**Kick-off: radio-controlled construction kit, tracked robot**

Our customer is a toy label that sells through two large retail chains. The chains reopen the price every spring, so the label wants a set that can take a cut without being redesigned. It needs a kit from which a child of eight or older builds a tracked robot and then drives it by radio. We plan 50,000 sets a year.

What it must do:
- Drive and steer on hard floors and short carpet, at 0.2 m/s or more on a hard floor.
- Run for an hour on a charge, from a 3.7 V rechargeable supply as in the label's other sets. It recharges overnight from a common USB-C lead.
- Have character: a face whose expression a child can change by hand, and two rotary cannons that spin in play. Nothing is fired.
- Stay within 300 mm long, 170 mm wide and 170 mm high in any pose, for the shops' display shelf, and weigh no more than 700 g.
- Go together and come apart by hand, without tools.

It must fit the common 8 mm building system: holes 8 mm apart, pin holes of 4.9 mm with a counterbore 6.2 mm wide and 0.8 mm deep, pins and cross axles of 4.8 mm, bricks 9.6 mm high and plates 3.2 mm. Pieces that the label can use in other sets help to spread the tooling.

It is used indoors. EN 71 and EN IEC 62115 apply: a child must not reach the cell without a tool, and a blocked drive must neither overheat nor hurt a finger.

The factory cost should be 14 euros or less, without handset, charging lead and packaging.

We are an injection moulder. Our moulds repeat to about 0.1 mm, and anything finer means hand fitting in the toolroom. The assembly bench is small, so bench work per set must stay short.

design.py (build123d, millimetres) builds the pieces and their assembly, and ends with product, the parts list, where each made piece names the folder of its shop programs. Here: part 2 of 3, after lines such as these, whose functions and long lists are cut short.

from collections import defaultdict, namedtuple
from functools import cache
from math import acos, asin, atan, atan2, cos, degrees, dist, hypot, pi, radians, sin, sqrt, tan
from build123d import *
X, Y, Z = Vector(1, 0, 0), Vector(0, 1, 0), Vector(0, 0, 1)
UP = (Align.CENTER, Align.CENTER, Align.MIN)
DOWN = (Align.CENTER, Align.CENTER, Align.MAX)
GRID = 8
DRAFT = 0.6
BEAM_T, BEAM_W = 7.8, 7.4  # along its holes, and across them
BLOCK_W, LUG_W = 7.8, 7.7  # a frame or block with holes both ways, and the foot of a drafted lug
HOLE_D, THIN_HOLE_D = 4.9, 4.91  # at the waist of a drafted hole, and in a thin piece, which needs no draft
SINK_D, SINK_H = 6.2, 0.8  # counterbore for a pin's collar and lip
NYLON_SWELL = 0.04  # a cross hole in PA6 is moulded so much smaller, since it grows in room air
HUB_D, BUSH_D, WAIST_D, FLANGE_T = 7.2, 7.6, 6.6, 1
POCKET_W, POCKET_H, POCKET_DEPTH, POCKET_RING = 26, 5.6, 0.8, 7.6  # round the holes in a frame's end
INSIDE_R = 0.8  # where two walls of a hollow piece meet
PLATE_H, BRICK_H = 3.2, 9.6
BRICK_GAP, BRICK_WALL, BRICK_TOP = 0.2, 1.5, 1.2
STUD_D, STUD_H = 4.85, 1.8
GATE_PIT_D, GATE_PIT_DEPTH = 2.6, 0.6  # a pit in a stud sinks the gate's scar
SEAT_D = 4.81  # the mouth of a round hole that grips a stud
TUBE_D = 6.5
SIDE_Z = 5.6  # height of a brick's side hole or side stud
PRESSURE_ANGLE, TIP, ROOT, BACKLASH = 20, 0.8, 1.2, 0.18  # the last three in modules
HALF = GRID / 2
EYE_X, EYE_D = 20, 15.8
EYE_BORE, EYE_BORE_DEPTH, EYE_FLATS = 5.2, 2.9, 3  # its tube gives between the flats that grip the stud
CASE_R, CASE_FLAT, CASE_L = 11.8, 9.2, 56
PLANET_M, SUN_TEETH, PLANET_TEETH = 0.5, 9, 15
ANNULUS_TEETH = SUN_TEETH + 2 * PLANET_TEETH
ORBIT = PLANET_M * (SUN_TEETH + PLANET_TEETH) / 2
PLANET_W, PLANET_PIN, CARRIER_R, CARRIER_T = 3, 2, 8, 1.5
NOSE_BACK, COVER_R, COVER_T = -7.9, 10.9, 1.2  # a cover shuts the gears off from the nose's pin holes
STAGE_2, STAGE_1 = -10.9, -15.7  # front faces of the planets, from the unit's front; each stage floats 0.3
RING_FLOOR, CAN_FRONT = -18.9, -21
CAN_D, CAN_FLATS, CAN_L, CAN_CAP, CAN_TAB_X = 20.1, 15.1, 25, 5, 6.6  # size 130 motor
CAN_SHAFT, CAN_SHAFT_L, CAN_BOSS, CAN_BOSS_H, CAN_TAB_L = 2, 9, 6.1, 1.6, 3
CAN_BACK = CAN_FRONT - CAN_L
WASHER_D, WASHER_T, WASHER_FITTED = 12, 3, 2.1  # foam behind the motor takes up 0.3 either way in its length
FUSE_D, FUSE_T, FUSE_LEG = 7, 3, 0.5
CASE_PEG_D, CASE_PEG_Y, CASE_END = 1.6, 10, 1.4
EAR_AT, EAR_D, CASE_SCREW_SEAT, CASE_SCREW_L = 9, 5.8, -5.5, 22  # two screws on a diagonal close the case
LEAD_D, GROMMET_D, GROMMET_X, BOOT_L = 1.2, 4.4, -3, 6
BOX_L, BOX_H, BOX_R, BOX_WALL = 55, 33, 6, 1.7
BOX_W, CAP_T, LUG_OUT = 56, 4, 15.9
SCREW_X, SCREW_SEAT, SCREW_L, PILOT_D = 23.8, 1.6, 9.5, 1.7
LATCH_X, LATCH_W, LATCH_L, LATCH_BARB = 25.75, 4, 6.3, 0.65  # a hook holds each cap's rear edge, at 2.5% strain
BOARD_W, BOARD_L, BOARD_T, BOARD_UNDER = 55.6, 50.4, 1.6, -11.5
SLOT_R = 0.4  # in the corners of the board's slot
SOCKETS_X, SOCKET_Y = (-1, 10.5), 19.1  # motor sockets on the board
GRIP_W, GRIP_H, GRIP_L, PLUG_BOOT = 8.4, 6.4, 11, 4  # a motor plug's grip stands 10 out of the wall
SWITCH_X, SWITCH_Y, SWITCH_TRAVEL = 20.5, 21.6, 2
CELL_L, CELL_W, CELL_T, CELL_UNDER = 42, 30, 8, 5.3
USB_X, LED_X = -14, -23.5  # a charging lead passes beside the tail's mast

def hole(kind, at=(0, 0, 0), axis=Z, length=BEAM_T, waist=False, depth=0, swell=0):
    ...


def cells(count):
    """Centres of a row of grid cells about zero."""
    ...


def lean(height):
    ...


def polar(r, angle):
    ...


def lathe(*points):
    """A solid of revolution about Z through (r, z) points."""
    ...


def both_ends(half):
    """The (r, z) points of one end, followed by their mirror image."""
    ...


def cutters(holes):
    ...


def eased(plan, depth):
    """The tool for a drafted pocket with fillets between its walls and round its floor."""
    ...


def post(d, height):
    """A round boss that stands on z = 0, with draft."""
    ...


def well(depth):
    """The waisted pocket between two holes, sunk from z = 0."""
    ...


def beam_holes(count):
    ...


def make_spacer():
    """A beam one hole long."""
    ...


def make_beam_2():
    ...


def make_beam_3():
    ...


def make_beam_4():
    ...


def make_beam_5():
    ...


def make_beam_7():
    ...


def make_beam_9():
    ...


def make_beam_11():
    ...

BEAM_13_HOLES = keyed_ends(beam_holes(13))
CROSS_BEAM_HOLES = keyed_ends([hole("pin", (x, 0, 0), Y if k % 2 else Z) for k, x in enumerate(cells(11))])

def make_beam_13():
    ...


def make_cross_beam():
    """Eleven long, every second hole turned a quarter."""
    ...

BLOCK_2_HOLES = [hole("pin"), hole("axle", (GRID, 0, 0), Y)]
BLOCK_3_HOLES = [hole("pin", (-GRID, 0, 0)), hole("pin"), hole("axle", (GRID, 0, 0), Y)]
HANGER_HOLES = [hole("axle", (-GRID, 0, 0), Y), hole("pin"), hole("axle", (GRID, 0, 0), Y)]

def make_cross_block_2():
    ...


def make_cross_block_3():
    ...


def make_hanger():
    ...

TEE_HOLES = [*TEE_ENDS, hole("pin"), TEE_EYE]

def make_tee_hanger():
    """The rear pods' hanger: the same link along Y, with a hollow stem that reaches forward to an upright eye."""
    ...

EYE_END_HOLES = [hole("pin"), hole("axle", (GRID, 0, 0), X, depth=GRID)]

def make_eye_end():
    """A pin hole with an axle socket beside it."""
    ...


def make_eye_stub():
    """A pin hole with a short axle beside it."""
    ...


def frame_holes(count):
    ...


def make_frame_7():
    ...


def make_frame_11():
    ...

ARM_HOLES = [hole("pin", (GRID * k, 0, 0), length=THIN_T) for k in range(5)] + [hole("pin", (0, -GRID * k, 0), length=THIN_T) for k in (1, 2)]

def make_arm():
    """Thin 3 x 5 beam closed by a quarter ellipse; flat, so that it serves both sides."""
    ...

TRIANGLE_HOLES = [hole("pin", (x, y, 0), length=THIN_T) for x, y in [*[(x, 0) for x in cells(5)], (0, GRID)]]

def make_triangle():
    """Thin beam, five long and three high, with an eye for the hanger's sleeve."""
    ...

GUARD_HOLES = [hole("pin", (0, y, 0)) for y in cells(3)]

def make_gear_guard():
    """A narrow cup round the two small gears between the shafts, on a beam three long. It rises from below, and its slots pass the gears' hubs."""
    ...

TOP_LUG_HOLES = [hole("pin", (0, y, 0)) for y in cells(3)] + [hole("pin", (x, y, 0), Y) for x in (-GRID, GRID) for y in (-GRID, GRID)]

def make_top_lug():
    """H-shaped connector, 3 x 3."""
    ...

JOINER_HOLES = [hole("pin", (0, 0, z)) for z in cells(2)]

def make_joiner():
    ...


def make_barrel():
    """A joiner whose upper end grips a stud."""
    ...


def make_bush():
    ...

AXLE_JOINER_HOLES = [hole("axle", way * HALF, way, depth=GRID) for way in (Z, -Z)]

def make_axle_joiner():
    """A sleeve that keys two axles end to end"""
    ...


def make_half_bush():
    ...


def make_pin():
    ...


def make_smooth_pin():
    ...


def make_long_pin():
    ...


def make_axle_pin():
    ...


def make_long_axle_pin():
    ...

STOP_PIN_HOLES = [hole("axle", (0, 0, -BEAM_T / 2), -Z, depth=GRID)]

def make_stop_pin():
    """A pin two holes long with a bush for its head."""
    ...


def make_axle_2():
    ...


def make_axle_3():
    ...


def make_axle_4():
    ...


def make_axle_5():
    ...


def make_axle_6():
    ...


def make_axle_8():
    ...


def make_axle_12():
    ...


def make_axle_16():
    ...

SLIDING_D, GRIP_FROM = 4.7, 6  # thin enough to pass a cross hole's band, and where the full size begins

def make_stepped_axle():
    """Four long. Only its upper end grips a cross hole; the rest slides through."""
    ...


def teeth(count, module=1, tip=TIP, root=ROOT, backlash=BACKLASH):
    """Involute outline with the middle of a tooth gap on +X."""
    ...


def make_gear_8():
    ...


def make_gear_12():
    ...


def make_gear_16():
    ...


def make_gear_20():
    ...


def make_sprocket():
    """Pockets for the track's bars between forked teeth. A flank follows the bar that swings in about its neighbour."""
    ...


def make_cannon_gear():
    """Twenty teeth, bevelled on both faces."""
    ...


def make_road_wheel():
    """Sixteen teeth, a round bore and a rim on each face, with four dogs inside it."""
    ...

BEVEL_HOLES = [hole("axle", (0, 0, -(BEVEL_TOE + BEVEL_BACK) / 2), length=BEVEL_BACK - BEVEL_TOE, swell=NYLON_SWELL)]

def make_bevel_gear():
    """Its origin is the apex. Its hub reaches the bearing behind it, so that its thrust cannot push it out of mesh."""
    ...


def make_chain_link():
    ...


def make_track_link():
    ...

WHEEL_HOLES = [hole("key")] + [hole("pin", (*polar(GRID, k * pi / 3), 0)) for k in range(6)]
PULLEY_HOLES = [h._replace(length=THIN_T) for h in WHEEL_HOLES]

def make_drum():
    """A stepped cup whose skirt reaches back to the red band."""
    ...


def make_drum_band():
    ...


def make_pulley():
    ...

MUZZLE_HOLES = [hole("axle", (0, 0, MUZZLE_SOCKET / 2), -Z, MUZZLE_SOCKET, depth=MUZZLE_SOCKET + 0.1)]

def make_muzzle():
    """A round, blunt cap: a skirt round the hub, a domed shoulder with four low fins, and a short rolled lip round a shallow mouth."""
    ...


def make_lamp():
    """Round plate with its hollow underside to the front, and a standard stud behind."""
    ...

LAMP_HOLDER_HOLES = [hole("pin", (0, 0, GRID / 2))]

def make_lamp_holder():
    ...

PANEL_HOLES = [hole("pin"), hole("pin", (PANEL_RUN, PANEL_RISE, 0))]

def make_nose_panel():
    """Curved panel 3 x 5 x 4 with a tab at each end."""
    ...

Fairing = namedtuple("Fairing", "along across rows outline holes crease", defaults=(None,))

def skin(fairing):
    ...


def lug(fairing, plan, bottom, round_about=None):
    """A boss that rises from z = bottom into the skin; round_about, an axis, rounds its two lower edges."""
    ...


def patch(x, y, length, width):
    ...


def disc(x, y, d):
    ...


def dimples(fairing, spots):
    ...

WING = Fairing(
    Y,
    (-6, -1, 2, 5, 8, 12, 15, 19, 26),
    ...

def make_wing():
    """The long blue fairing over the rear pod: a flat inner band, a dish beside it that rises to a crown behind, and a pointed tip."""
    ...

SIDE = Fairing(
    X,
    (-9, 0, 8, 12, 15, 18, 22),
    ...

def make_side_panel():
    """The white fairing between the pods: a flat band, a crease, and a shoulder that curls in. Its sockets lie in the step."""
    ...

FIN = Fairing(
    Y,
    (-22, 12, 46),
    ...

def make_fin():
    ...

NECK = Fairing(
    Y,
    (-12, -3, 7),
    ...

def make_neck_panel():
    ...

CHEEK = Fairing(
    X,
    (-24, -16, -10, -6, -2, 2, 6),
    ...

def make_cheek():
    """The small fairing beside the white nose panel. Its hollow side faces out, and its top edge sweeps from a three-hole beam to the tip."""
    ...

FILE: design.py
SHOULDER = Fairing(
    X,
    (-12, 0, 9),
    {x: (5.9, 5.8, 4.5) for x in (-15, 40)},
    [(-12, -9.3), (-5.5, 2.2), (21, 3), (24, 5.5), (33, 5.7), (35, 0.5), (28.4, -4.2)],
    [hole("axle", (GRID / 2, 0, 0), -X, 2 * GRID, depth=2 * GRID)] + [hole("pin", (x, 0, 0), Y) for x in (2 * GRID, 3 * GRID)],
)


@cache
def make_shoulder():
    with BuildPart() as shoulder:
        add(skin(SHOULDER))
        add(lug(SHOULDER, patch(1.5 * GRID, 0, 3 * GRID + LUG_W - 0.2, BEAM_T - 0.3), -LUG_W / 2, Axis.X))
        add(cutters(SHOULDER.holes) + dimples(SHOULDER, [(25, 3.5), (31, 3.5)]), mode=Mode.SUBTRACT)
    return shoulder.part


def make_wing_right():
    return mirror(make_wing(), Plane.XZ)


def make_side_panel_right():
    return mirror(make_side_panel(), Plane.XZ)


def make_fin_right():
    return mirror(make_fin(), Plane.XZ)


def make_neck_panel_right():
    return mirror(make_neck_panel(), Plane.XZ)


def make_cheek_right():
    return mirror(make_cheek(), Plane.XZ)


def make_shoulder_right():
    return mirror(make_shoulder(), Plane.XZ)


PIPE_END, PIPE_FLOOR = -3.5 * GRID + 0.1, 1.5
FORK_KNEE, FORK_ROOT, FORK_CROTCH = 4.4, -3.6, 4  # along X: where a prong turns in, where it meets the pipe, and the gap's end
RIB_T, STAY_X = 1.2, -1.2  # the lengthwise ribs, and a low stay across them
FORK_HOLES = [hole("pin", (x, 0, z)) for x in (GRID, 2 * GRID) for z in (-GRID, GRID)]


def fork_gap(length):
    """The room between the prongs, whose inner faces lie at the depth of a counterbore, so that a pin's lips catch on them."""
    with BuildPart() as gap:
        with BuildSketch(Plane.YZ.offset(FORK_CROTCH)) as section:
            Rectangle(2 * GRID, 2 * (GRID - BEAM_T / 2 + SINK_H - 0.1))
        extrude(section.sketch, amount=length, taper=-DRAFT)
    return gap.part


def flutes():
    """The two grooves between a prong's three ribs."""
    floor, wide, end = LUG_W / 2, (LUG_W - 3 * RIB_T) / 2 - 0.2, FORK_KNEE + 0.1
    with BuildPart() as tool:
        with BuildSketch(Plane.XY.offset(floor)):
            with Locations(((FORK_ROOT + end) / 2, 0)), GridLocations(0, wide + RIB_T + 0.15, 1, 2):
                Rectangle(end - FORK_ROOT, wide)
        extrude(amount=GRID + 1, taper=-DRAFT)
        with BuildSketch(Plane.XZ):
            Polygon((1.4, floor - 0.1), (end + 1, floor - 0.1), (end + 1, floor + 6), align=None)
            with Locations((STAY_X, floor)):
                Rectangle(RIB_T, 2.6)
        extrude(amount=HALF, both=True, mode=Mode.SUBTRACT)
    return tool.part


def make_pipe_fork():
    """An open pipe on two prongs. Each prong has two pin holes, and three ribs that run lengthwise down its slope to the pipe."""
    r, out = LUG_W / 2, GRID + BEAM_T / 2
    slope = [(FORK_ROOT, r - 0.2), (FORK_KNEE, out)]
    with BuildPart() as fork:
        with BuildSketch() as side:
            with Locations((GRID / 2, 0)):
                SlotCenterToCenter(3 * GRID, LUG_W + 0.1)
        extrude(side.sketch, amount=out, both=True, taper=DRAFT)
        with BuildSketch(Plane.XZ) as plan:
            Polygon(*both_ends([*slope, (3 * GRID, out)])[::-1], align=None)
            fillet(plan.vertices().group_by(Axis.X)[1], 3)
        extrude(plan.sketch, amount=GRID, both=True, mode=Mode.INTERSECT)
        with Locations(Plane.YZ):
            add(lathe((0, FORK_ROOT + 0.3), (r - 0.1, FORK_ROOT + 0.3), (r - 0.1, PIPE_END + 0.3), (r - 0.4, PIPE_END), (0, PIPE_END)))
            add(lathe((0, PIPE_END), (SINK_D / 2, PIPE_END), (SINK_D / 2, PIPE_END + SINK_H), (HOLE_D / 2 + 0.05, PIPE_END + SINK_H), (HOLE_D / 2 - 0.3, PIPE_FLOOR), (0, PIPE_FLOOR)), mode=Mode.SUBTRACT)
        add([fork_gap(3 * GRID), flutes(), Rot(X=180) * flutes()], mode=Mode.SUBTRACT)
        floor = out - SINK_H
        with Locations(*[(h.at.X, 0, 0) for h in FORK_HOLES[::2]]):  # each hole narrows from its prong's outer face
            add(lathe(*both_ends([(0, out), (SINK_D / 2, out), (SINK_D / 2, floor), (HOLE_D / 2 + lean(floor - HALF), floor), (HOLE_D / 2, HALF)])), mode=Mode.SUBTRACT)
    return fork.part


# ================================================================ tail blocks: open at the back (z = 0)

TAIL_DEPTH, TAIL_IN, TAIL_OUT = 15.8, -7.9, 16.5
TAIL_BRICK_HOLES = [hole("axle", (0, 0, -BEAM_T / 2), depth=TAIL_DEPTH - BRICK_WALL)]
TAIL_HOUSING_HOLES = [hole("axle", (0, y, -BEAM_T / 2), depth=TAIL_DEPTH - BRICK_WALL) for y in cells(2)] + [hole("pin", (9, 0, 2 - TAIL_DEPTH), length=4)]


def tail_block(outline, bosses, sockets, bevel=0):
    with BuildPart() as block:
        extrude(outline, amount=-TAIL_DEPTH, taper=DRAFT)
        if bevel:
            chamfer(block.edges().group_by(Axis.Z)[0], bevel)
        with BuildSketch() as room:
            add(outline)
            offset(amount=-BRICK_WALL)
            add(bosses, mode=Mode.SUBTRACT)
        for pocket in room.faces():
            core = extrude(pocket, amount=TAIL_DEPTH - BRICK_WALL, dir=-Z, taper=DRAFT, mode=Mode.PRIVATE)
            add(core.fillet(INSIDE_R, core.edges().filter_by_position(Axis.Z, -TAIL_DEPTH, -1)), mode=Mode.SUBTRACT)
        add(cutters(sockets), mode=Mode.SUBTRACT)
    return block.part


def make_tail_brick():
    """Grey block with two hollow studs on its outer end."""
    with BuildPart() as block:
        add(tail_block(patch((TAIL_IN + TAIL_OUT) / 2, 0, TAIL_OUT - TAIL_IN, BEAM_T), patch(0, 0, HUB_D, GRID), TAIL_BRICK_HOLES))
        with Locations(*[Plane((TAIL_OUT - 0.3, 0, z - TAIL_DEPTH / 2), x_dir=Y, z_dir=X) for z in cells(2)]):
            Cylinder(2.7, STUD_H + 0.5, align=UP)
            with Locations((0, 0, 0.3)):
                Cylinder(1.7, 3, align=UP, mode=Mode.SUBTRACT)
    return block.part


def make_tail_housing():
    """Black block with a round outer end and a seat for the tail lamp."""
    r, seat = GRID - 0.1, TAIL_HOUSING_HOLES[2].at
    with BuildSketch() as outline:
        with Locations((TAIL_IN, 0)):
            Rectangle(15 - TAIL_IN, 2 * r, align=(Align.MIN, Align.CENTER))
        with Locations((15, 0)):
            Circle(r)
    with BuildPart() as block:
        add(tail_block(outline.sketch, patch(0, 0, HUB_D, 2 * GRID), TAIL_HOUSING_HOLES[:2], bevel=1.1))
        with Locations((seat.X, 0, -TAIL_DEPTH)):
            Cylinder(HUB_D / 2, STUD_H + 0.3, align=UP)
            add(post(SEAT_D, STUD_H + 0.3), mode=Mode.SUBTRACT)
    return block.part


# ================================================================ bricks: they stand on z = 0


def grid(nx, ny):
    return [(x, y) for x in cells(nx) for y in cells(ny)]


def stud_row(points, z):
    return [hole("stud", (x, y, z + STUD_H / 2), length=STUD_H) for x, y in points]


def brick(nx, ny, height, studs=True, ribs=True):
    """Hollow, with tubes between the cells, or with pins if it is one stud wide."""
    long, wide, room = GRID * nx - BRICK_GAP, GRID * ny - BRICK_GAP, height - BRICK_TOP
    with BuildPart() as piece:
        with BuildSketch() as plan:
            Rectangle(long, wide)
        extrude(plan.sketch, amount=height, taper=DRAFT)
        with BuildSketch() as inside:
            Rectangle(long - 2 * BRICK_WALL, wide - 2 * BRICK_WALL)
        extrude(inside.sketch, amount=room, taper=DRAFT * (room > 3), mode=Mode.SUBTRACT)
        spread = lean(room) * (room > 3)
        if ny > 1:
            with Locations(*grid(nx - 1, ny - 1)):
                add(lathe((2.3, 0), (TUBE_D / 2, 0), (TUBE_D / 2 + spread, room), (2.3 - spread, room)))
        elif nx > 1:
            with Locations(*grid(nx - 1, 1)):
                add(lathe((0, 0), (1.6, 0), (1.6 + spread, room), (0, room)))
                if ribs and room > 3:
                    add(extrude(Plane.XY.offset(2.2) * patch(0, 0, 1, wide - 2), amount=room - 2.2, taper=-DRAFT, mode=Mode.PRIVATE))
        if studs:
            with Locations(*[(x, y, height) for x, y in grid(nx, ny)]):
                Cylinder(STUD_D / 2, STUD_H, align=UP)
    return piece.part


def make_brick_1x1():
    return brick(1, 1, BRICK_H)


def make_brick_1x2():
    return brick(2, 1, BRICK_H)


def make_brick_1x3():
    return brick(3, 1, BRICK_H)


def make_brick_1x4():
    return brick(4, 1, BRICK_H)


def make_brick_2x4():
    return brick(4, 2, BRICK_H)


def make_plate_1x6():
    return brick(6, 1, PLATE_H)


def make_plate_1x8():
    with BuildPart() as plate:
        add(brick(8, 1, PLATE_H))
        with Locations((HALF, 0, PLATE_H + STUD_H)):
            Cylinder(GATE_PIT_D / 2, GATE_PIT_DEPTH, align=DOWN, mode=Mode.SUBTRACT)
    return plate.part


def make_plate_2x3():
    return brick(3, 2, PLATE_H)


def make_plate_4x6():
    return brick(6, 4, PLATE_H)


def make_tile_1x4():
    return brick(4, 1, PLATE_H, studs=False)


def make_tile_1x8():
    return brick(8, 1, PLATE_H, studs=False)


def make_tile_2x3():
    return brick(3, 2, PLATE_H, studs=False)


def side_holes(nx):
    return [hole("pin", (x, 0, SIDE_Z), Y) for x in cells(nx - 1)]


def holed_brick(nx):
    """A pin hole runs across between each two studs, in a tube that hangs from the top."""
    with BuildPart() as piece:
        add(brick(nx, 1, BRICK_H, ribs=False))
        with BuildSketch(Plane.XZ), Locations(*[(h.at.X, SIDE_Z) for h in side_holes(nx)]):
            Circle(3.45)
            Trapezoid(6.9, BRICK_H - SIDE_Z - 0.5, 90 + DRAFT, align=(Align.CENTER, Align.MIN))
        extrude(amount=GRID / 2 - 1, both=True)
        add(cutters(side_holes(nx)), mode=Mode.SUBTRACT)
    return piece.part


def make_holed_brick_1x2():
    return holed_brick(2)


def make_holed_brick_1x6():
    return holed_brick(6)


SIDE_STUD = hole("stud", (GRID / 2 + STUD_H / 2, 0, SIDE_Z), X, STUD_H)


def make_stud_brick():
    """One by one, with a second stud on its side."""
    with BuildPart() as piece:
        add(brick(1, 1, BRICK_H))
        with Locations(Plane((GRID / 2 - 0.5, 0, SIDE_Z), x_dir=Y, z_dir=X)):
            Cylinder(STUD_D / 2, STUD_H + 0.5, align=UP)
    return piece.part


def make_round_top():
    """The head's upper corner: one by one, rounded toward +X."""
    side, height = GRID - BRICK_GAP, BRICK_H + PLATE_H

    def rounded(width, top):
        with BuildPart() as solid:
            extrude(patch(0, 0, width, width), amount=top, taper=DRAFT)
            fillet(solid.edges().group_by(Axis.Z)[-1].sort_by(Axis.X)[-1], width - 0.5)
        return solid.part

    with BuildPart() as piece:
        add(rounded(side, height))
        add(rounded(side - 2 * BRICK_WALL, height - BRICK_WALL), mode=Mode.SUBTRACT)
    return piece.part


CHIN_STUDS = stud_row([(-GRID / 2, 0)], PLATE_H) + stud_row([(GRID / 2, 0)], 2 * PLATE_H)


def make_chin():
    """The head's lower corner: two long, stepped on top and curved beneath."""
    end = GRID - BRICK_GAP / 2
    with BuildPart() as piece:
        with BuildSketch(Plane.XZ) as side:
            with BuildLine():
                Polyline((end, 4.2), (end, 2 * PLATE_H), (0.1, 2 * PLATE_H), (0.1, PLATE_H), (-end, PLATE_H), (-end, 0))
                ThreePointArc((-end, 0), (0.3, 1.2), (end, 4.2))
            make_face()
        extrude(side.sketch, amount=(GRID - BRICK_GAP) / 2, both=True, taper=DRAFT)
        with Locations(*[h.at + Z * -0.1 for h in CHIN_STUDS]):
            Cylinder(STUD_D / 2, STUD_H + 0.2)
    return piece.part


def make_eye():
    """A shallow dome, two studs across, with a tube in its middle that grips one stud."""
    r, grip = EYE_D / 2, (STUD_D - 0.08) / 2
    with BuildPart() as eye:
        with BuildSketch(Plane.XZ):
            with BuildLine():
                Polyline((1, 4.6), (0, 4.6), (0, 0), (3.5, 0), (3.5, 2.7), (r - 1.2, 1.6), (r - 1.2, 0), (r, 0), (r, 2.4))
                ThreePointArc((r, 2.4), (r / 2, 4.15), (1, 4.6))
            make_face()
        revolve(axis=Axis.Z)
        with BuildSketch():
            Circle(EYE_BORE / 2)
            RegularPolygon(grip, EYE_FLATS, major_radius=False, mode=Mode.INTERSECT)
        extrude(amount=EYE_BORE_DEPTH, mode=Mode.SUBTRACT)
    return eye.part


BROW_UNDER = GRID / 2 - PLATE_H
BROW_HOLES = [hole("pin", (0, 0, 0), Y)]
BROW_STUDS = stud_row([(GRID * k, 0) for k in range(4)], GRID / 2)


def make_brow_plate():
    """A plate one by four; its origin is the pin hole in the lug under its first stud."""
    with BuildPart() as plate:
        with Locations((1.5 * GRID, 0, BROW_UNDER)):
            add(brick(4, 1, PLATE_H))
        with BuildSketch(Plane.XZ):
            Circle(LUG_W / 2)
            Rectangle(LUG_W, LUG_W / 2 - 0.3, align=(Align.CENTER, Align.MIN))
        extrude(amount=LUG_W / 2 - 0.02, both=True)
        add(cutters(BROW_HOLES), mode=Mode.SUBTRACT)
    return plate.part


# ================================================================ motor unit: +Z is the way its output points

NOSE_HOLES = [hole("pin", (*polar(GRID, k * pi / 2), -GRID / 2)) for k in range(4)]
RING_BORE = PLANET_M * (ANNULUS_TEETH / 2 + ROOT) + 0.05
ORBITS = [2 * pi * k / 3 for k in range(3)]
EARS = [(EAR_AT, EAR_AT), (-EAR_AT, -EAR_AT)]


def spigots(room=0):
    """Four arcs between the nose's pin holes, which centre it in the ring."""
    with BuildSketch() as arcs:
        Circle(COVER_R - 0.1 + room)
        Circle(COVER_R - 1.2 - room, mode=Mode.SUBTRACT)
        with PolarLocations(GRID, 4):
            Rectangle(GRID, GRID - 2 * room, mode=Mode.SUBTRACT)
    return arcs.sketch


def make_motor_nose():
    with BuildPart() as nose:
        add(lathe((3.57, -0.1), (CASE_R - 0.05, -0.1), (CASE_R, -HALF), (CASE_R - 0.05, NOSE_BACK), (3.57, NOSE_BACK), (3.53, -HALF)))
        with Locations(*EARS):
            add(lathe((0, -0.1), (EAR_D / 2 - 0.05, -0.1), (EAR_D / 2, -HALF), (EAR_D / 2 - 0.05, NOSE_BACK), (0, NOSE_BACK)))
            add(lathe((0, 0), (2.24, 0), (2.18, CASE_SCREW_SEAT), (1.2, CASE_SCREW_SEAT), (1.2, -GRID), (0, -GRID)), mode=Mode.SUBTRACT)
        extrude(Plane.XY.offset(NOSE_BACK) * spigots(), amount=-COVER_T)
        with PolarLocations(7.2, 4, 45):
            add(lathe((0, 0), (1.8, 0), (1.7, NOSE_BACK + 1.5), (0, NOSE_BACK + 1.5)), mode=Mode.SUBTRACT)
        add(cutters(NOSE_HOLES), mode=Mode.SUBTRACT)
    return nose.part


def make_gear_cover():
    """It lies on a step in the ring, and only the output's hub passes it."""
    with BuildPart() as cover:
        with BuildSketch(Plane.XY.offset(NOSE_BACK)):
            Circle(COVER_R - 0.15)
            Circle(3.6, mode=Mode.SUBTRACT)
            add(spigots(0.1), mode=Mode.SUBTRACT)
        extrude(amount=-COVER_T)
    return cover.part


def make_motor_ring():
    """The fixed ring gear of both stages, with the wall that centres the motor."""
    step, boss, length = NOSE_BACK - COVER_T - 0.05, CAN_BOSS / 2 + 0.05, NOSE_BACK - CAN_FRONT
    inside = [(0, NOSE_BACK), (COVER_R, NOSE_BACK), (COVER_R, step), (RING_BORE + 0.03, step), (RING_BORE, STAGE_2), (8.8, STAGE_2), (8.8, RING_FLOOR), (boss, RING_FLOOR), (boss, CAN_FRONT), (0, CAN_FRONT)]
    with BuildPart() as ring:
        with Locations(Plane((0, 0, NOSE_BACK), X, -Z)):
            add(post(2 * CASE_R, length))
        with Locations(*[Plane((*ear, NOSE_BACK), X, -Z) for ear in EARS]):
            add(post(EAR_D, length))
        with Locations(*[(*ear, CAN_FRONT) for ear in EARS]):
            add(post(2.65, length), mode=Mode.SUBTRACT)
        add(lathe(*inside), mode=Mode.SUBTRACT)
        gaps = extrude(teeth(ANNULUS_TEETH, PLANET_M, ROOT, TIP - 0.25, -2 * BACKLASH), amount=STAGE_2 + 0.1 - RING_FLOOR, taper=DRAFT, mode=Mode.PRIVATE)
        add(Pos(0, 0, STAGE_2 + 0.1) * Rot(X=180) * gaps, mode=Mode.SUBTRACT)
        with Locations((0, CASE_PEG_Y, CAN_FRONT), (0, -CASE_PEG_Y, CAN_FRONT)):
            Cylinder(CASE_PEG_D / 2, 1.6, align=DOWN)
    return ring.part


def flatted(d, flats):
    with BuildSketch() as section:
        Circle(d / 2)
        Rectangle(d + 1, flats, mode=Mode.INTERSECT)
    return section.sketch


def make_motor_shell():
    """A cup whose flats hold the motor from turning, with a boss for each screw and four ribs that press the foam washer."""
    depth, screwed = CASE_L + CAN_FRONT, CASE_SCREW_L - CASE_SCREW_SEAT + CAN_FRONT
    with BuildPart() as shell:
        extrude(Plane.XY.offset(CAN_FRONT) * flatted(2 * CASE_R - 0.1, 2 * CASE_FLAT + 0.4), amount=-depth, taper=DRAFT)
        with Locations((0, 0, CAN_FRONT)):
            Cylinder(CASE_R, 2, align=DOWN)
            with Locations((0, CASE_PEG_Y), (0, -CASE_PEG_Y)):
                Cylinder(CASE_PEG_D / 2 + 0.05, 2, align=DOWN, mode=Mode.SUBTRACT)
        with Locations(*[Plane((*ear, CAN_FRONT), X, -Z) for ear in EARS]):
            add(post(EAR_D - 0.3, screwed + 2.2))
            Cylinder(PILOT_D / 2, screwed + 0.8, align=UP, mode=Mode.SUBTRACT)
        extrude(Plane.XY.offset(CAN_FRONT) * flatted(CAN_D + 0.7, CAN_FLATS + 0.7), amount=CASE_END - depth, taper=DRAFT, mode=Mode.SUBTRACT)
        with BuildSketch(Plane.XY.offset(CASE_END - CASE_L)):
            with GridLocations(4.4, 11.4, 2, 2):
                Rectangle(1.4, 4.4)
        extrude(amount=CAN_BACK - WASHER_FITTED + CASE_L - CASE_END, taper=DRAFT)
        with Locations((GROMMET_X, 0, -CASE_L)):
            Cylinder(GROMMET_D / 2, CASE_END, align=UP, mode=Mode.SUBTRACT)
    return shell.part


def make_grommet():
    """The strain relief, moulded on the lead. Its flanges bear on both faces of the shell's end wall, whose outside is z = 0."""
    r = GROMMET_D / 2
    with BuildPart() as grommet:
        add(lathe((0, -BOOT_L), (r - 0.4, -BOOT_L), (r + 0.2, -1.2), (r + 1.2, -1.2), (r + 1.2, 0), (r, 0), (r, CASE_END), (r + 0.7, CASE_END), (r - 0.2, CASE_END + 1.2), (0, CASE_END + 1.2)))
        with GridLocations(LEAD_D, 0, 2, 1):
            Cylinder(LEAD_D / 2 - 0.05, 2 * BOOT_L, mode=Mode.SUBTRACT)
    return grommet.part


def make_motor_washer():
    """Drawn free; the shell's ribs squeeze it by 30%."""
    with BuildPart() as washer:
        Cylinder(WASHER_D / 2, WASHER_T, align=DOWN)
        Cylinder(CAN_BOSS / 2 + 0.1, WASHER_T, align=DOWN, mode=Mode.SUBTRACT)
    return washer.part


FUSE_X, FUSE_Z, FUSE_TIP = CAN_TAB_X - 0.4, -CAN_TAB_L - 0.2, 1.2  # from the motor's back


def make_motor_fuse():
    """One leg lies on a terminal of the motor, and the other takes the lead."""
    with BuildPart() as fuse:
        with Locations((FUSE_X, 0, FUSE_Z)):
            Cylinder(FUSE_D / 2, FUSE_T, align=DOWN)
        fillet(fuse.edges().filter_by(GeomType.CIRCLE), 0.6)
        with Locations((CAN_TAB_X + 0.2 + FUSE_LEG / 2, 0, FUSE_Z)):
            Box(FUSE_LEG, FUSE_LEG, CAN_TAB_L - 0.5, align=UP)
        with Locations(Plane((FUSE_TIP, 0, FUSE_Z - 0.9), z_dir=X)):
            Cylinder(FUSE_LEG / 2, FUSE_X - FUSE_TIP, align=UP)
    return fuse.part


def small_gear(count, bore):
    with BuildPart() as gear:
        extrude(teeth(count, PLANET_M, root=1.1), amount=-PLANET_W)
        Cylinder(bore / 2, PLANET_W, align=DOWN, mode=Mode.SUBTRACT)
    return gear.part


def make_pinion():
    return small_gear(SUN_TEETH, CAN_SHAFT - 0.08)


def make_planet():
    return small_gear(PLANET_TEETH, PLANET_PIN + 0.1)


def carrier(planets):
    """A disc with three pins for the planets whose front face is at that height."""
    with BuildPart() as piece:
        with Locations((0, 0, planets + 0.1)):
            Cylinder(CARRIER_R, CARRIER_T, align=UP)
            with PolarLocations(ORBIT, 3):
                Cylinder(PLANET_PIN / 2, PLANET_W, align=DOWN)
    return piece.part


def make_first_carrier():
    """It runs on the end of the motor's shaft, and bears the second stage's sun."""
    with BuildPart() as piece:
        add(carrier(STAGE_1))
        extrude(Plane.XY.offset(STAGE_2) * teeth(SUN_TEETH, PLANET_M, root=1.1), amount=STAGE_1 - STAGE_2 + CARRIER_T)
        Cylinder(CAN_SHAFT / 2 + 0.03, CASE_L, mode=Mode.SUBTRACT)
    return piece.part


OUTPUT_HOLES = [hole("axle", (0, 0, -GRID / 2), depth=GRID, swell=NYLON_SWELL)]


def make_output_carrier():
    with BuildPart() as piece:
        add(carrier(STAGE_2))
        with Locations((0, 0, STAGE_2 + CARRIER_T)):
            add(post(7, -STAGE_2 - CARRIER_T - 0.1))
        add(cutters(OUTPUT_HOLES), mode=Mode.SUBTRACT)
    return piece.part


def make_motor_can():
    with BuildPart() as can:
        extrude(flatted(CAN_D, CAN_FLATS), amount=CAN_CAP - CAN_L)
        fillet(can.faces().sort_by(Axis.Z)[-1].edges(), 0.9)
        extrude(flatted(CAN_D - 1, CAN_FLATS - 1), amount=-CAN_L)
        Cylinder(CAN_BOSS / 2, CAN_BOSS_H, align=UP)
        Cylinder(CAN_SHAFT / 2 + 0.02, 2 * CAN_BOSS_H + 2, mode=Mode.SUBTRACT)
        with Locations((0, 0, -CAN_L)):
            Cylinder(CAN_BOSS / 2, 1.5, align=DOWN)
            with Locations((CAN_TAB_X, 0), (-CAN_TAB_X, 0)):
                Box(0.4, 2, CAN_TAB_L, align=DOWN)  # terminals
    return can.part


def make_motor_shaft():
    with BuildPart() as shaft:
        with Locations((0, 0, CAN_SHAFT_L)):
            Cylinder(CAN_SHAFT / 2, CAN_SHAFT_L + CAN_BOSS_H + 0.9, align=DOWN)
        chamfer(shaft.edges().group_by(Axis.Z)[-1], 0.2)
    return shaft.part


# ================================================================ power box


def box_outline(inset=0):
    with BuildSketch() as outline:
        RectangleRounded(BOX_L - 2 * inset, BOX_H - 2 * inset, BOX_R - inset)
    return outline.sketch


BOARD_TOP = BOARD_UNDER + BOARD_T
SOCKETS = [(x, SOCKET_Y) for x in SOCKETS_X]
# The rear wall's windows, for two motor plugs, a USB-C plug and the lamp: middle, width, bottom, top
BOX_WINDOWS = [*[(x, GRIP_W + 0.6, BOARD_TOP, BOARD_TOP + GRIP_H + 0.6) for x in SOCKETS_X], (USB_X, 13, BOARD_TOP - 1.9, BOARD_TOP + 5.2), (LED_X, 2.4, BOARD_TOP, BOARD_TOP + 2.4)]
BOX_WINDOWS += [(end * (BOX_W / 2 - LATCH_L - 1.35), 3, -LATCH_W / 2 - 0.3, LATCH_W / 2 + 0.3) for end in (-1, 1)]  # and for the caps' hooks


def nooks(room):
    """The sharp corners that a room's outline pushes into the walls round it."""
    ring = lambda v: [Vector(v) + Vector(*polar(0.1, pi * (k + 0.3) / 6)) for k in range(12)]
    return room.vertices().filter_by(lambda v: sum(map(room.face().is_inside, ring(v))) < 5)


def make_box_body():
    """A tube, with ledges for the board, rails for the cell and a boss for the end caps' screws."""
    half, inner, roof = BOX_W / 2, BOX_L / 2 - BOX_WALL, BOX_H / 2 - BOX_WALL
    with BuildPart() as body:
        extrude(box_outline(-0.15), amount=half, both=True, taper=DRAFT)
        with BuildSketch() as room:
            add(box_outline(BOX_WALL + 0.15))
            for way, y0, y1 in ((-1, -roof, BOARD_UNDER - 0.05), (1, -roof, BOARD_UNDER - 0.05), (-1, BOARD_TOP + 0.25, BOARD_TOP + 1.75)):
                with Locations((way * inner, (y0 + y1) / 2)):
                    Rectangle(3.8, y1 - y0, mode=Mode.SUBTRACT)
            for way in (-1, 1):
                with Locations((way * (CELL_W / 2 + 1.3), (CELL_UNDER - 1.6 + roof) / 2)):
                    Rectangle(1.6, roof - CELL_UNDER + 1.6, mode=Mode.SUBTRACT)
                with Locations((way * (CELL_W / 2 - 1), CELL_UNDER - 0.8)):
                    Rectangle(4, 1.6, mode=Mode.SUBTRACT)
            with Locations((-SCREW_X - 1, 0)):
                SlotCenterToCenter(2, 4.8, mode=Mode.SUBTRACT)
            fillet(nooks(room).filter_by_position(Axis.Y, BOARD_UNDER - 0.1, BOARD_TOP + 0.3), SLOT_R)
            fillet(nooks(room), INSIDE_R)
        extrude(room.sketch, amount=half, both=True, taper=-DRAFT, mode=Mode.SUBTRACT)
        with Locations((-SCREW_X, 0, -half), (-SCREW_X, 0, half)):
            Cylinder(PILOT_D / 2, 2 * (SCREW_L - SCREW_SEAT + 0.8), mode=Mode.SUBTRACT)
        with Locations((0, BOX_H / 2, 0)):  # sunken panel on top, with two ribbed fields
            Box(BOX_L - 13, 0.8, BOX_W - 5, mode=Mode.SUBTRACT)
            with Locations(*[(-14 + 2.4 * k, 0, z) for k in range(7) for z in (-15, 15)]):
                Box(1.2, 1.3, 12, mode=Mode.SUBTRACT)
        with Locations((-BOX_L / 2, 4, 0)):
            Box(1, 10, 34, mode=Mode.SUBTRACT)  # label recess in front
        for middle, width, bottom, top in BOX_WINDOWS:
            with Locations((BOX_L / 2, (bottom + top) / 2, middle)):
                Box(8, top - bottom, width, mode=Mode.SUBTRACT)
        with Locations((BOX_L / 2, BOARD_TOP + 2.2, half)):
            Box(4, 2.4, 2 * (half - SWITCH_X + 2.6), mode=Mode.SUBTRACT)  # the switch's lever slides in here
    return body.part


CAP_HOLES = [hole("pin", (x, y, LUG_OUT - BEAM_T / 2), Y * (y / GRID)) for x in cells(3) for y in (-GRID, GRID)]


def footed(plan, height):
    """A drafted boss with a fillet round its root, on a slab that is sunk in the wall below z = 0."""
    with BuildPart() as boss:
        extrude(patch(0, 0, *[side + 2 for side in tuple(plan.bounding_box().size)[:2]]), amount=-0.5)
        extrude(plan, amount=height, taper=DRAFT)
        fillet(boss.faces().filter_by(Plane.XY).sort_by(Axis.Z)[1].inner_wires()[0].edges(), INSIDE_R)
    return boss.part


def make_box_cap():
    """End cap with two lugs, each like a beam five long with its end holes turned."""
    with BuildPart() as cap:
        extrude(box_outline(0.15), amount=CAP_T, taper=DRAFT)
        fillet(cap.edges().group_by(Axis.Z)[-1], 0.8)
        with BuildSketch() as lip:
            add(box_outline(BOX_WALL))
            add(box_outline(BOX_WALL + 1.3), mode=Mode.SUBTRACT)
            with GridLocations(BOX_L, BOX_H, 2, 2):  # clear of the body's ledges, boss and rails
                Rectangle(14, 18, mode=Mode.SUBTRACT)
            Rectangle(BOX_L, 7, mode=Mode.SUBTRACT)
            with Locations((CELL_W / 2 + 1.3, 0), (-CELL_W / 2 - 1.3, 0)):
                Rectangle(3, BOX_H, mode=Mode.SUBTRACT)
        extrude(lip.sketch, amount=-1.3)
        with BuildSketch() as room:
            add(box_outline(BOX_WALL + 1.1))
            with Locations((SCREW_X, 0), (-SCREW_X, 0)):
                Circle(3.6, mode=Mode.SUBTRACT)
            with GridLocations(BOX_L - 8, -BOARD_UNDER - BOARD_TOP + 0.4, 2, 2):  # pads for the board's corners
                Rectangle(6, 5.8, mode=Mode.SUBTRACT)
        add(eased(Plane.XY.offset(-1.3) * room.sketch, CAP_T - BOX_WALL + 1.3), mode=Mode.SUBTRACT)
        for way in (-1, 1):  # a finger holds the board's rear edge down and two ribs stop the cell; mirrored, so that one cap serves both ends
            extrude(patch(BOX_L / 2 - 5, way * (BOARD_TOP + 0.85), 2.6, 1.2), amount=-2.2)
            for x in (1.7 - CELL_W / 2, CELL_W / 2 - 1.7):
                extrude(Plane.XY.offset(CAP_T - BOX_WALL) * patch(x, way * (CELL_UNDER + 2), 1.6, 2.6), amount=BOX_WALL - CAP_T - (BOX_W - CELL_L) / 2 + 0.3, taper=DRAFT)
        with Locations((0, 0, CAP_T)):
            with GridLocations(0, 2 * GRID + SINK_H, 1, 2):
                add(footed(patch(0, 0, 4 * GRID, BEAM_T - SINK_H), LUG_OUT - CAP_T))
            with GridLocations(4 * GRID, 2 * GRID, 2, 2):
                add(footed(disc(0, 0, GRID), LUG_OUT - CAP_T))
        with BuildSketch() as hollows:
            with GridLocations(0, 2 * GRID + SINK_H, 1, 2):
                Rectangle(3 * GRID, 4.2)
        add([eased(hollow, 7.6) for hollow in hollows.faces()], mode=Mode.SUBTRACT)
        with GridLocations(4 * GRID, 2 * GRID, 2, 2):
            add(lathe((0, CAP_T), (HOLE_D / 2 - 0.05, CAP_T), (HOLE_D / 2 + 0.08, LUG_OUT - SINK_H), (SINK_D / 2, LUG_OUT - SINK_H), (SINK_D / 2, LUG_OUT), (0, LUG_OUT)), mode=Mode.SUBTRACT)
        add(cutters(CAP_HOLES), mode=Mode.SUBTRACT)
        with Locations(*[Plane((x, way * (GRID + HALF), LUG_OUT - BEAM_T / 2), X, Y * way) for x in cells(2) for way in (-1, 1)]):
            add(well(POCKET_DEPTH), mode=Mode.SUBTRACT)
        with Locations((-SCREW_X, 0, 0)):
            add(lathe((0, 0), (1.2, 0), (1.23, SCREW_SEAT), (2.22, SCREW_SEAT), (2.27, CAP_T), (0, CAP_T)), mode=Mode.SUBTRACT)
        extrude(patch(LATCH_X - 0.6, 0, 1.2, LATCH_W), amount=-LATCH_L - 2, taper=DRAFT)
        with BuildSketch(Plane.XZ) as barb:
            Polygon(*[(LATCH_X + x, -LATCH_L - z) for x, z in ((-0.3, 0), (-0.3, 2), (LATCH_BARB, 0.4), (LATCH_BARB, 0))], align=None)
        extrude(barb.sketch, amount=LATCH_W / 2 - 0.2, both=True)
    return cap.part


def tapping_screw(length):
    with BuildPart() as screw:
        add(lathe((0, -length), (0.2, -length), (1.1, 1.76 - length), (1.1, 0), (2.1, 0), (2.1, 1), (1.4, 1.8), (0, 1.8)))
        with Locations((0, 0, 1.8)), PolarLocations(0, 2, angular_range=180):
            Box(2.2, 0.5, 2, mode=Mode.SUBTRACT)
    return screw.part


def make_screw():
    return tapping_screw(SCREW_L)


def make_motor_screw():
    return tapping_screw(CASE_SCREW_L)


# The board's +Y is the robot's rear
CELL_SOCKET = (8, -8.3)
# Two-way JST connectors with side entry. back and mouth are measured from the pins; a plug stands PLUG_OUT out of its socket.
Connector = namedtuple("Connector", "pitch width height back mouth plug_length pin drill")
PH, XH, PLUG_OUT = Connector(2, 5.9, 4.8, -1.35, 6.25, 6.85, 0.5, 0.75), Connector(2.5, 7.4, 6.1, -2.3, 9.2, 7.75, 0.64, 1), 2
SWITCH_PINS, SWITCH_LEGS = (-2, 0, 2), (-4.1, 4.1)


def make_board():
    with BuildPart() as board:
        with BuildSketch():
            Rectangle(BOARD_W, BOARD_L)
            with Locations(*[(SWITCH_X + x, SWITCH_Y) for x in SWITCH_PINS]):
                Circle(0.45, mode=Mode.SUBTRACT)
            with Locations(*[(SWITCH_X + x, SWITCH_Y) for x in SWITCH_LEGS]):
                Circle(0.75, mode=Mode.SUBTRACT)
            with Locations(*SOCKETS), GridLocations(PH.pitch, 0, 2, 1):
                Circle(PH.drill / 2, mode=Mode.SUBTRACT)
            with Locations(CELL_SOCKET), GridLocations(0, XH.pitch, 1, 2):
                Circle(XH.drill / 2, mode=Mode.SUBTRACT)
        extrude(amount=BOARD_T)
    return board.part


FROM_MOUTH = (Align.CENTER, Align.MAX, Align.MIN)


def jst_socket(c):
    """Its origin is between the pins."""
    depth = c.plug_length - PLUG_OUT
    with BuildPart() as socket:
        with Locations((0, c.mouth, 0)):
            Box(c.width, c.mouth - c.back, c.height, align=FROM_MOUTH)
        with Locations((0, c.mouth, 0.7)):
            Box(c.width - 1.2, depth, c.height - 1.4, align=FROM_MOUTH, mode=Mode.SUBTRACT)
            Box(1.4, depth, c.height, align=FROM_MOUTH, mode=Mode.SUBTRACT)  # keyway
        with GridLocations(c.pitch, 0, 2, 1):
            Box(c.pin, c.pin, 3.4, align=DOWN)
    return socket.part


def jst_plug(c):
    """The housing, drawn as it sits in its socket."""
    with BuildPart() as plug:
        with Locations((0, c.mouth + PLUG_OUT, 0.7)):
            Box(c.width - 1.2, c.plug_length, c.height - 1.4, align=FROM_MOUTH)
            Box(1.2, c.plug_length, c.height - 0.7, align=FROM_MOUTH)
        with Locations((0, c.mouth + PLUG_OUT, 0.3)):
            Box(c.width - 0.1, 0.9, c.height - 0.3, align=FROM_MOUTH)  # flange for a fingernail
    return plug.part


def make_socket():
    return jst_socket(PH)


GRIP_END, GRIP_Z = PH.mouth + PLUG_OUT - 1 + GRIP_L, 0.3 + GRIP_H / 2


def make_plug():
    """The motor lead's plug: a PH housing in a moulded grip, which the box's window guides, with grooves for the fingers and a boot."""
    with BuildPart() as plug:
        with Locations((0, GRIP_END, 0.3)):
            Box(GRIP_W, GRIP_L, GRIP_H, align=FROM_MOUTH)
        fillet(plug.edges().filter_by(Axis.Y), 1)
        with Locations((0, GRIP_END - 4, GRIP_Z)), GridLocations(0, 2, 1, 3), Locations((0, 0, GRIP_H / 2), (0, 0, -GRIP_H / 2)):
            Box(GRIP_W, 1, 1, mode=Mode.SUBTRACT)
        with Locations(Plane((0, GRIP_END, GRIP_Z), z_dir=Y)):
            Cone(2.4, 1.8, PLUG_BOOT, align=UP)
        add(jst_plug(PH))
    return plug.part


def make_cell_socket():
    return jst_socket(XH)


def make_cell_plug():
    return jst_plug(XH)


def make_switch_body():
    with BuildPart() as body:
        with Locations((0, 0, 2.2)):
            Box(8.2, 4.5, 4)
            with Locations((0, -0.4, 0)):
                Box(8.6, 3.7, 4.4)
            with Locations((0, -2.25, 0)):
                Box(2.2 + SWITCH_TRAVEL, 2, 1.7, mode=Mode.SUBTRACT)
        with Locations(*[(x, 0, -1.2) for x in SWITCH_PINS]):
            Box(0.6, 0.4, 4)
        with Locations(*[(x, 0, -1) for x in SWITCH_LEGS]):
            Box(0.3, 1.1, 4)
    return body.part


def make_switch_lever():
    with BuildPart() as lever:
        with Locations((-SWITCH_TRAVEL / 2, -1.3, 2.2)):
            Box(2, 6.95, 1.5, align=(Align.CENTER, Align.MAX, Align.CENTER))
    return lever.part


def make_cell():
    with BuildPart() as cell:
        Box(CELL_L, CELL_W, CELL_T, align=UP)
        fillet(cell.edges().filter_by(Axis.X), 1.2)
    return cell.part


def make_cell_pad():
    """Drawn free; the box's roof squeezes it by 30%."""
    with BuildPart() as pad:
        Box(16, 20, 2, align=UP)
    return pad.part


# ================================================================ the kit: what each mould makes

ABS, ACETAL, NYLON, CLEAR = "ABS", "acetal (POM)", "PA6", "PC"
COLOURS = {
    "Black": "#26272a plastic",
    "Dark": "#54575b plastic",
    "Grey": "#b9bdc1 plastic",
    "White": "#f4f4f4 plastic",
    "Blue": "#129be3 plastic",
    "Navy": "#1c48b4 plastic",
    "Red": "#d81c18 plastic",
    "Yellow": "#f8dc10 plastic",
    "Tan": "#dcc58e plastic",
    "Orange": "#f08a14 plastic",
    "Amber": "#f8a020 translucent plastic",
    "Ruby": "#f02828 translucent plastic",
    "Aqua": "#10b4e8 translucent plastic",
}

Plug = namedtuple("Plug", "kind start end")  # what goes into a hole
Shape = namedtuple("Shape", "make material holes plugs", defaults=((), ()))
FITS = {("pin", "pin"): "snap", ("shank", "pin"): "press", ("axle", "axle"): "press", ("peg", "pin"): "press", ("stud", "stud"): "press"}


def plug(kind, start, end, axis=Z):
    """From start to end, in grid steps."""
    return Plug(kind, axis * (GRID * start), axis * (GRID * end))


def stud_plugs(studs):
    return [Plug("stud", s.at - s.axis, s.at + s.axis) for s in studs]


def axle_shape(make, count):
    return Shape(make, ACETAL, plugs=[plug("axle", -count / 2, count / 2)])


def brick_shape(make, nx, ny, height=None, holes=(), studs=()):
    """A brick takes a stud under each cell; a tile, which has no height here, bears none."""
    top = stud_row(grid(nx, ny), height) if height else []
    return Shape(make, ABS, [*stud_row(grid(nx, ny), 0), *holes], stud_plugs([*top, *studs]))


KEYED, FREE = [hole("axle")], [hole("pin")]
LONG_END = [plug("shank", 0, 1), plug("pin", 1, 2)]  # the far hole meets the lip; the near one is gripped, and shut in between it and the collar
SHAPES = {
    "spacer": Shape(make_spacer, ABS, FREE),
    "beam 2": Shape(make_beam_2, ABS, beam_holes(2)),
    "beam 3": Shape(make_beam_3, ABS, beam_holes(3)),
    "beam 4": Shape(make_beam_4, ABS, beam_holes(4)),
    "beam 5": Shape(make_beam_5, ABS, beam_holes(5)),
    "beam 7": Shape(make_beam_7, ABS, beam_holes(7)),
    "beam 9": Shape(make_beam_9, ABS, beam_holes(9)),
    "beam 11": Shape(make_beam_11, ABS, beam_holes(11)),
    "beam 13": Shape(make_beam_13, ABS, BEAM_13_HOLES),
    "cross beam": Shape(make_cross_beam, ABS, CROSS_BEAM_HOLES),
    "frame 7": Shape(make_frame_7, ABS, frame_holes(7)),
    "frame 11": Shape(make_frame_11, ABS, frame_holes(11)),
    "arm": Shape(make_arm, ABS, ARM_HOLES),
    "triangle": Shape(make_triangle, ABS, TRIANGLE_HOLES),
    "gear guard": Shape(make_gear_guard, ABS, GUARD_HOLES),
    "cross block 2": Shape(make_cross_block_2, ABS, BLOCK_2_HOLES),
    "cross block 3": Shape(make_cross_block_3, ABS, BLOCK_3_HOLES),
    "hanger": Shape(make_hanger, ABS, HANGER_HOLES),
    "tee hanger": Shape(make_tee_hanger, ABS, TEE_HOLES),
    "eye end": Shape(make_eye_end, ABS, EYE_END_HOLES),
    "eye stub": Shape(make_eye_stub, ABS, FREE, [plug("axle", 0.5, 1.5, X)]),
    "top lug": Shape(make_top_lug, ABS, TOP_LUG_HOLES),
    "joiner": Shape(make_joiner, ABS, JOINER_HOLES),
    "barrel": Shape(make_barrel, ABS, JOINER_HOLES),
    "bush": Shape(make_bush, ABS, KEYED),
    "axle joiner": Shape(make_axle_joiner, ABS, AXLE_JOINER_HOLES),
    "half bush": Shape(make_half_bush, ABS, KEYED),
    "pin": Shape(make_pin, ACETAL, plugs=[plug("pin", -1, 1)]),
    "smooth pin": Shape(make_smooth_pin, ACETAL, plugs=[plug("pin", -1, 1)]),
    "long pin": Shape(make_long_pin, ACETAL, plugs=[plug("pin", -1, 0), *LONG_END]),
    "axle pin": Shape(make_axle_pin, ACETAL, plugs=[plug("axle", -1, 0), plug("pin", 0, 1)]),
    "long axle pin": Shape(make_long_axle_pin, ACETAL, plugs=[plug("axle", -1, 0), *LONG_END]),
    "stop pin": Shape(make_stop_pin, ACETAL, STOP_PIN_HOLES, LONG_END),
    "axle 2": axle_shape(make_axle_2, 2),
    "axle 3": axle_shape(make_axle_3, 3),
    "axle 4": axle_shape(make_axle_4, 4),
    "axle 5": axle_shape(make_axle_5, 5),
    "axle 6": axle_shape(make_axle_6, 6),
    "axle 8": axle_shape(make_axle_8, 8),
    "axle 12": axle_shape(make_axle_12, 12),
    "axle 16": axle_shape(make_axle_16, 16),
    "stepped axle": Shape(make_stepped_axle, ACETAL, plugs=[plug("axle", GRIP_FROM / GRID, 2)]),
    "gear 8": Shape(make_gear_8, NYLON, KEYED),
    "gear 12": Shape(make_gear_12, NYLON, KEYED),
    "gear 16": Shape(make_gear_16, NYLON, KEYED),
    "gear 20": Shape(make_gear_20, NYLON, KEYED),
    "sprocket": Shape(make_sprocket, NYLON, KEYED),
    "cannon gear": Shape(make_cannon_gear, NYLON, KEYED),
    "bevel gear": Shape(make_bevel_gear, NYLON, BEVEL_HOLES),
    "road wheel": Shape(make_road_wheel, NYLON, FREE),
    "track link": Shape(make_track_link, ACETAL),
    "chain link": Shape(make_chain_link, ACETAL),
    "drum": Shape(make_drum, ABS, WHEEL_HOLES),
    "drum band": Shape(make_drum_band, ABS, WHEEL_HOLES),
    "pulley": Shape(make_pulley, ABS, PULLEY_HOLES),
    "muzzle": Shape(make_muzzle, CLEAR, MUZZLE_HOLES),
    "lamp": Shape(make_lamp, CLEAR, plugs=[plug("peg", -0.5, 0)]),
    "lamp holder": Shape(make_lamp_holder, ABS, LAMP_HOLDER_HOLES, [plug("axle", -1, 0)]),
    "nose panel": Shape(make_nose_panel, ABS, PANEL_HOLES),
    "wing": Shape(make_wing, ABS, WING.holes),
    "side panel": Shape(make_side_panel, ABS, SIDE.holes),
    "fin": Shape(make_fin, ABS, FIN.holes),
    "neck panel": Shape(make_neck_panel, ABS, NECK.holes),
    "cheek": Shape(make_cheek, ABS, CHEEK.holes),
    "shoulder": Shape(make_shoulder, ABS, SHOULDER.holes),
    "wing right": Shape(make_wing_right, ABS),
    "side panel right": Shape(make_side_panel_right, ABS),
    "fin right": Shape(make_fin_right, ABS),
    "neck panel right": Shape(make_neck_panel_right, ABS),
    "cheek right": Shape(make_cheek_right, ABS),
    "shoulder right": Shape(make_shoulder_right, ABS),
    "pipe fork": Shape(make_pipe_fork, ABS, FORK_HOLES),
    "tail brick": Shape(make_tail_brick, ABS, TAIL_BRICK_HOLES),
    "tail housing": Shape(make_tail_housing, ABS, TAIL_HOUSING_HOLES),
    "brick 1x1": brick_shape(make_brick_1x1, 1, 1, BRICK_H),
    "brick 1x2": brick_shape(make_brick_1x2, 2, 1, BRICK_H),
    "brick 1x3": brick_shape(make_brick_1x3, 3, 1, BRICK_H),
    "brick 1x4": brick_shape(make_brick_1x4, 4, 1, BRICK_H),
    "brick 2x4": brick_shape(make_brick_2x4, 4, 2, BRICK_H),
    "holed brick 1x2": brick_shape(make_holed_brick_1x2, 2, 1, BRICK_H, side_holes(2)),
    "holed brick 1x6": brick_shape(make_holed_brick_1x6, 6, 1, BRICK_H, side_holes(6)),
    "stud brick": brick_shape(make_stud_brick, 1, 1, BRICK_H, studs=[SIDE_STUD]),
    "plate 1x6": brick_shape(make_plate_1x6, 6, 1, PLATE_H),
    "plate 1x8": brick_shape(make_plate_1x8, 8, 1, PLATE_H),
    "plate 2x3": brick_shape(make_plate_2x3, 3, 2, PLATE_H),
    "plate 4x6": brick_shape(make_plate_4x6, 6, 4, PLATE_H),
    "tile 1x4": brick_shape(make_tile_1x4, 4, 1),
    "tile 1x8": brick_shape(make_tile_1x8, 8, 1),
    "tile 2x3": brick_shape(make_tile_2x3, 3, 2),
    "round top": brick_shape(make_round_top, 1, 1),
    "chin": Shape(make_chin, ABS, plugs=stud_plugs(CHIN_STUDS)),
    "eye": Shape(make_eye, ABS, stud_row([(0, 0)], 0)),  # the clear grade of ABS: PC would craze round the stud
    "brow plate": Shape(make_brow_plate, ABS, BROW_HOLES, stud_plugs(BROW_STUDS)),
    "motor nose": Shape(make_motor_nose, NYLON, NOSE_HOLES),
    "gear cover": Shape(make_gear_cover, NYLON),
    "motor ring": Shape(make_motor_ring, NYLON),
    "motor shell": Shape(make_motor_shell, NYLON),
    "pinion": Shape(make_pinion, NYLON),
    "planet": Shape(make_planet, ACETAL),
    "first carrier": Shape(make_first_carrier, NYLON),
    "output carrier": Shape(make_output_carrier, NYLON, OUTPUT_HOLES),
    "box body": Shape(make_box_body, ABS),
    "box cap": Shape(make_box_cap, ABS, CAP_HOLES),
}
FLAT = {"arm", "triangle", "nose panel"}  # symmetric about XY, so turned over for the right side

MOTOR, SWITCH = "small brushed DC motor 130, 3.7 V, 13000 rpm, knurled shaft", "slide switch SPDT, 8.6 x 4.4, 2 mm travel, lever 6, right angle"
OTHER_PIECES = {
    "Board": (make_board, {"folder": "board", "material": "FR4", "finish": "green plastic"}),
    "Motor can": (make_motor_can, {"bought": MOTOR, "material": "steel", "finish": "zinc steel", "grams": 16.6}),
    "Motor shaft": (make_motor_shaft, {"bought": MOTOR, "material": "steel", "finish": "steel", "grams": 0.3}),
    "Cell": (make_cell, {"bought": "rechargeable lithium-ion pouch cell 803040, 3.7 V, 1 Ah, 8 x 30 x 42, with a protection circuit that has its own thermistor", "finish": "aluminium", "grams": 20}),
    "Cell pad": (make_cell_pad, {"bought": "self-adhesive foam pad 16 x 20 x 2", "material": "foam", "finish": "black rubber", "grams": 0.05}),
    "Motor washer": (make_motor_washer, {"bought": "self-adhesive foam washer 12 x 6.3 x 3", "material": "foam", "finish": "black rubber", "grams": 0.03}),
    "Motor fuse": (make_motor_fuse, {"bought": "radial resettable fuse (PTC), 16 V, holds 0.75 A, trips at 1.3 A, 0.15 ohm", "material": "PA6", "finish": "yellow plastic", "grams": 0.2}),
    "Motor screw": (make_motor_screw, {"bought": f"TAPPING 2.2x{CASE_SCREW_L}"}),
    "Grommet": (make_grommet, {"bought": "strain relief grommet for a 4.4 hole in a 1.4 wall, moulded on a flat two-core lead", "material": "rubber", "finish": "black rubber", "grams": 0.12}),
    "Switch body": (make_switch_body, {"bought": SWITCH, "material": "zinc steel", "finish": "zinc steel", "grams": 0.37}),
    "Switch lever": (make_switch_lever, {"bought": SWITCH, "material": "pom", "finish": "black plastic", "grams": 0.04}),
    "Socket": (make_socket, {"bought": "JST PH socket S2B-PH-K, 2 ways, 2 A", "material": "PA6", "finish": "white plastic", "grams": 0.15}),
    "Plug": (make_plug, {"bought": "JST PH plug PHR-2, 2 A, in a grip that is moulded on a flat two-core lead", "material": "PA6", "finish": "black plastic", "grams": 0.8}),
    "Cell socket": (make_cell_socket, {"bought": "JST XH socket S2B-XH-A, 2 ways, 3 A", "material": "PA6", "finish": "white plastic", "grams": 0.4}),
    "Cell plug": (make_cell_plug, {"bought": "JST XH plug XHP-2 with crimp contacts, 3 A", "material": "PA6", "finish": "white plastic", "grams": 0.25}),
    "Screw": (make_screw, {"bought": f"TAPPING 2.2x{SCREW_L}"}),
}


def shape_of(name):
    """A moulded piece is named by its colour and its shape."""
    return None if name in OTHER_PIECES else name.split(" ", 1)[1]


def piece_entry(name):
    if name in OTHER_PIECES:
        return OTHER_PIECES[name][1]
    colour, shape = name.split(" ", 1)
    return {"folder": shape.replace(" ", "_"), "material": SHAPES[shape].material, "finish": COLOURS[colour]}


# ================================================================ the building instructions

SIDES = {1: "left", -1: "right"}
places, bodies, holes_at, plugs_at = defaultdict(list), defaultdict(list, frame=[]), [], []
joins, joints, couples = [], [], []


def sided(v, side):
    v = Vector(v)
    return Vector(side * v.X, v.Y, v.Z)


def numbers(v):
    return [round(c, 4) + 0.0 for c in v]


def register(name, plane, side, body):
    """Adds one copy, drawn for the left side, on the side given; returns its name."""
    shape = shape_of(name)
    if side < 0 and f"{shape} right" in SHAPES:
        name += " right"
    turn = -1 if side < 0 and shape in FLAT else 1
    places[name].append(Plane(sided(plane.origin, side), sided(plane.x_dir, side), sided(plane.z_dir, side) * turn).location)
    copy = f"{name}-{len(places[name])}"
    bodies[f"{SIDES[side]} {body}" if body else "frame"].append(copy)
    if shape:
        world = lambda point: tuple(sided(plane.from_local_coords(point), side))
        holes_at.extend((copy, h.kind, world(h.at), h.length) for h in SHAPES[shape].holes)
        plugs_at.extend((copy, p.kind, world(p.start), world(p.end)) for p in SHAPES[shape].plugs)
    return copy


class Stage:
    """A run of steps. Places are given for the left side (+x), and mirrored for each of its sides."""

    def __init__(self, *sides):
        self.sides, self.steps = sides or tuple(SIDES), []

    def only(self, side):
        """The same run of steps, for what goes on one side alone."""
        stage = Stage(side)
        stage.steps = self.steps
        return stage

    def step(self, put, side, way, travel):
        self.steps.append({"put": put, "from": numbers(sided(way, side)), "travel": travel} if self.steps else {"put": put})

    def put(self, name, spots, z_axis, x_axis, way=Z, travel=10, body=None):
        """The piece's own Z and X lie along z_axis and x_axis; it comes from the direction way."""
        spots, made = spots if isinstance(spots, list) else [spots], []
        for side in self.sides:
            mine = [s for s in spots if side == self.sides[0] or Vector(s).X]
            if step := [register(name, Plane(s, x_axis, z_axis), side, body) for s in mine]:
                self.step(step, side, way, travel)
            made += step
        return made

    def pins(self, name, holes, way, turned=False, body=None, x_axis=None):
        """Pushes a pin into each of these holes from that way: its short or axle end first, unless turned."""
        spots = [Vector(h) + way * HALF for h in (holes if isinstance(holes, list) else [holes])]
        deep = turned and ("long" in name or "stop" in name)
        return self.put(name, spots, -way if turned else way, x_axis or (Y if way.X else X), way, 18 if deep else 10, body)

    def fit(self, label, stage, way, travel=10):
        """Brings in what another stage has built aside."""
        side = stage.sides[0]
        label = f"{SIDES[side]} {label}" if len(stage.sides) == 1 and len(self.sides) == 2 else label
        self.steps.append({"group": label, "steps": stage.steps})
        self.step([f"@{label}"], side, way, travel)

    def chain(self, name, points, centre_axis, body=None):
        """Clips a link on from outside between each point and the next, from the last to the first."""
        links = []
        for a, b in reversed(list(zip(points, points[1:] + points[:1]))):
            outward = (b - a).cross(centre_axis).normalized()
            links += self.put(name, a, outward, b - a, outward, body=body)
        joins.extend([a, b, "snap"] for a, b in zip(links, links[1:] + links[:1]))
        return links[::-1]


def plug_joins():
    """Each pin, axle and stud holds the holes of its kind that it lies in."""
    found = {}
    for male, kind, start, end in plugs_at:
        reach = dist(start, end) + 0.01
        for female, hole_kind, at, length in holes_at:
            if (kind, hole_kind) in FITS and male != female and dist(start, at) + dist(at, end) < reach:
                found[male, female] = FITS[kind, hole_kind] if length >= BEAM_T else "press"
    return [[*pair, how] for pair, how in found.items()]
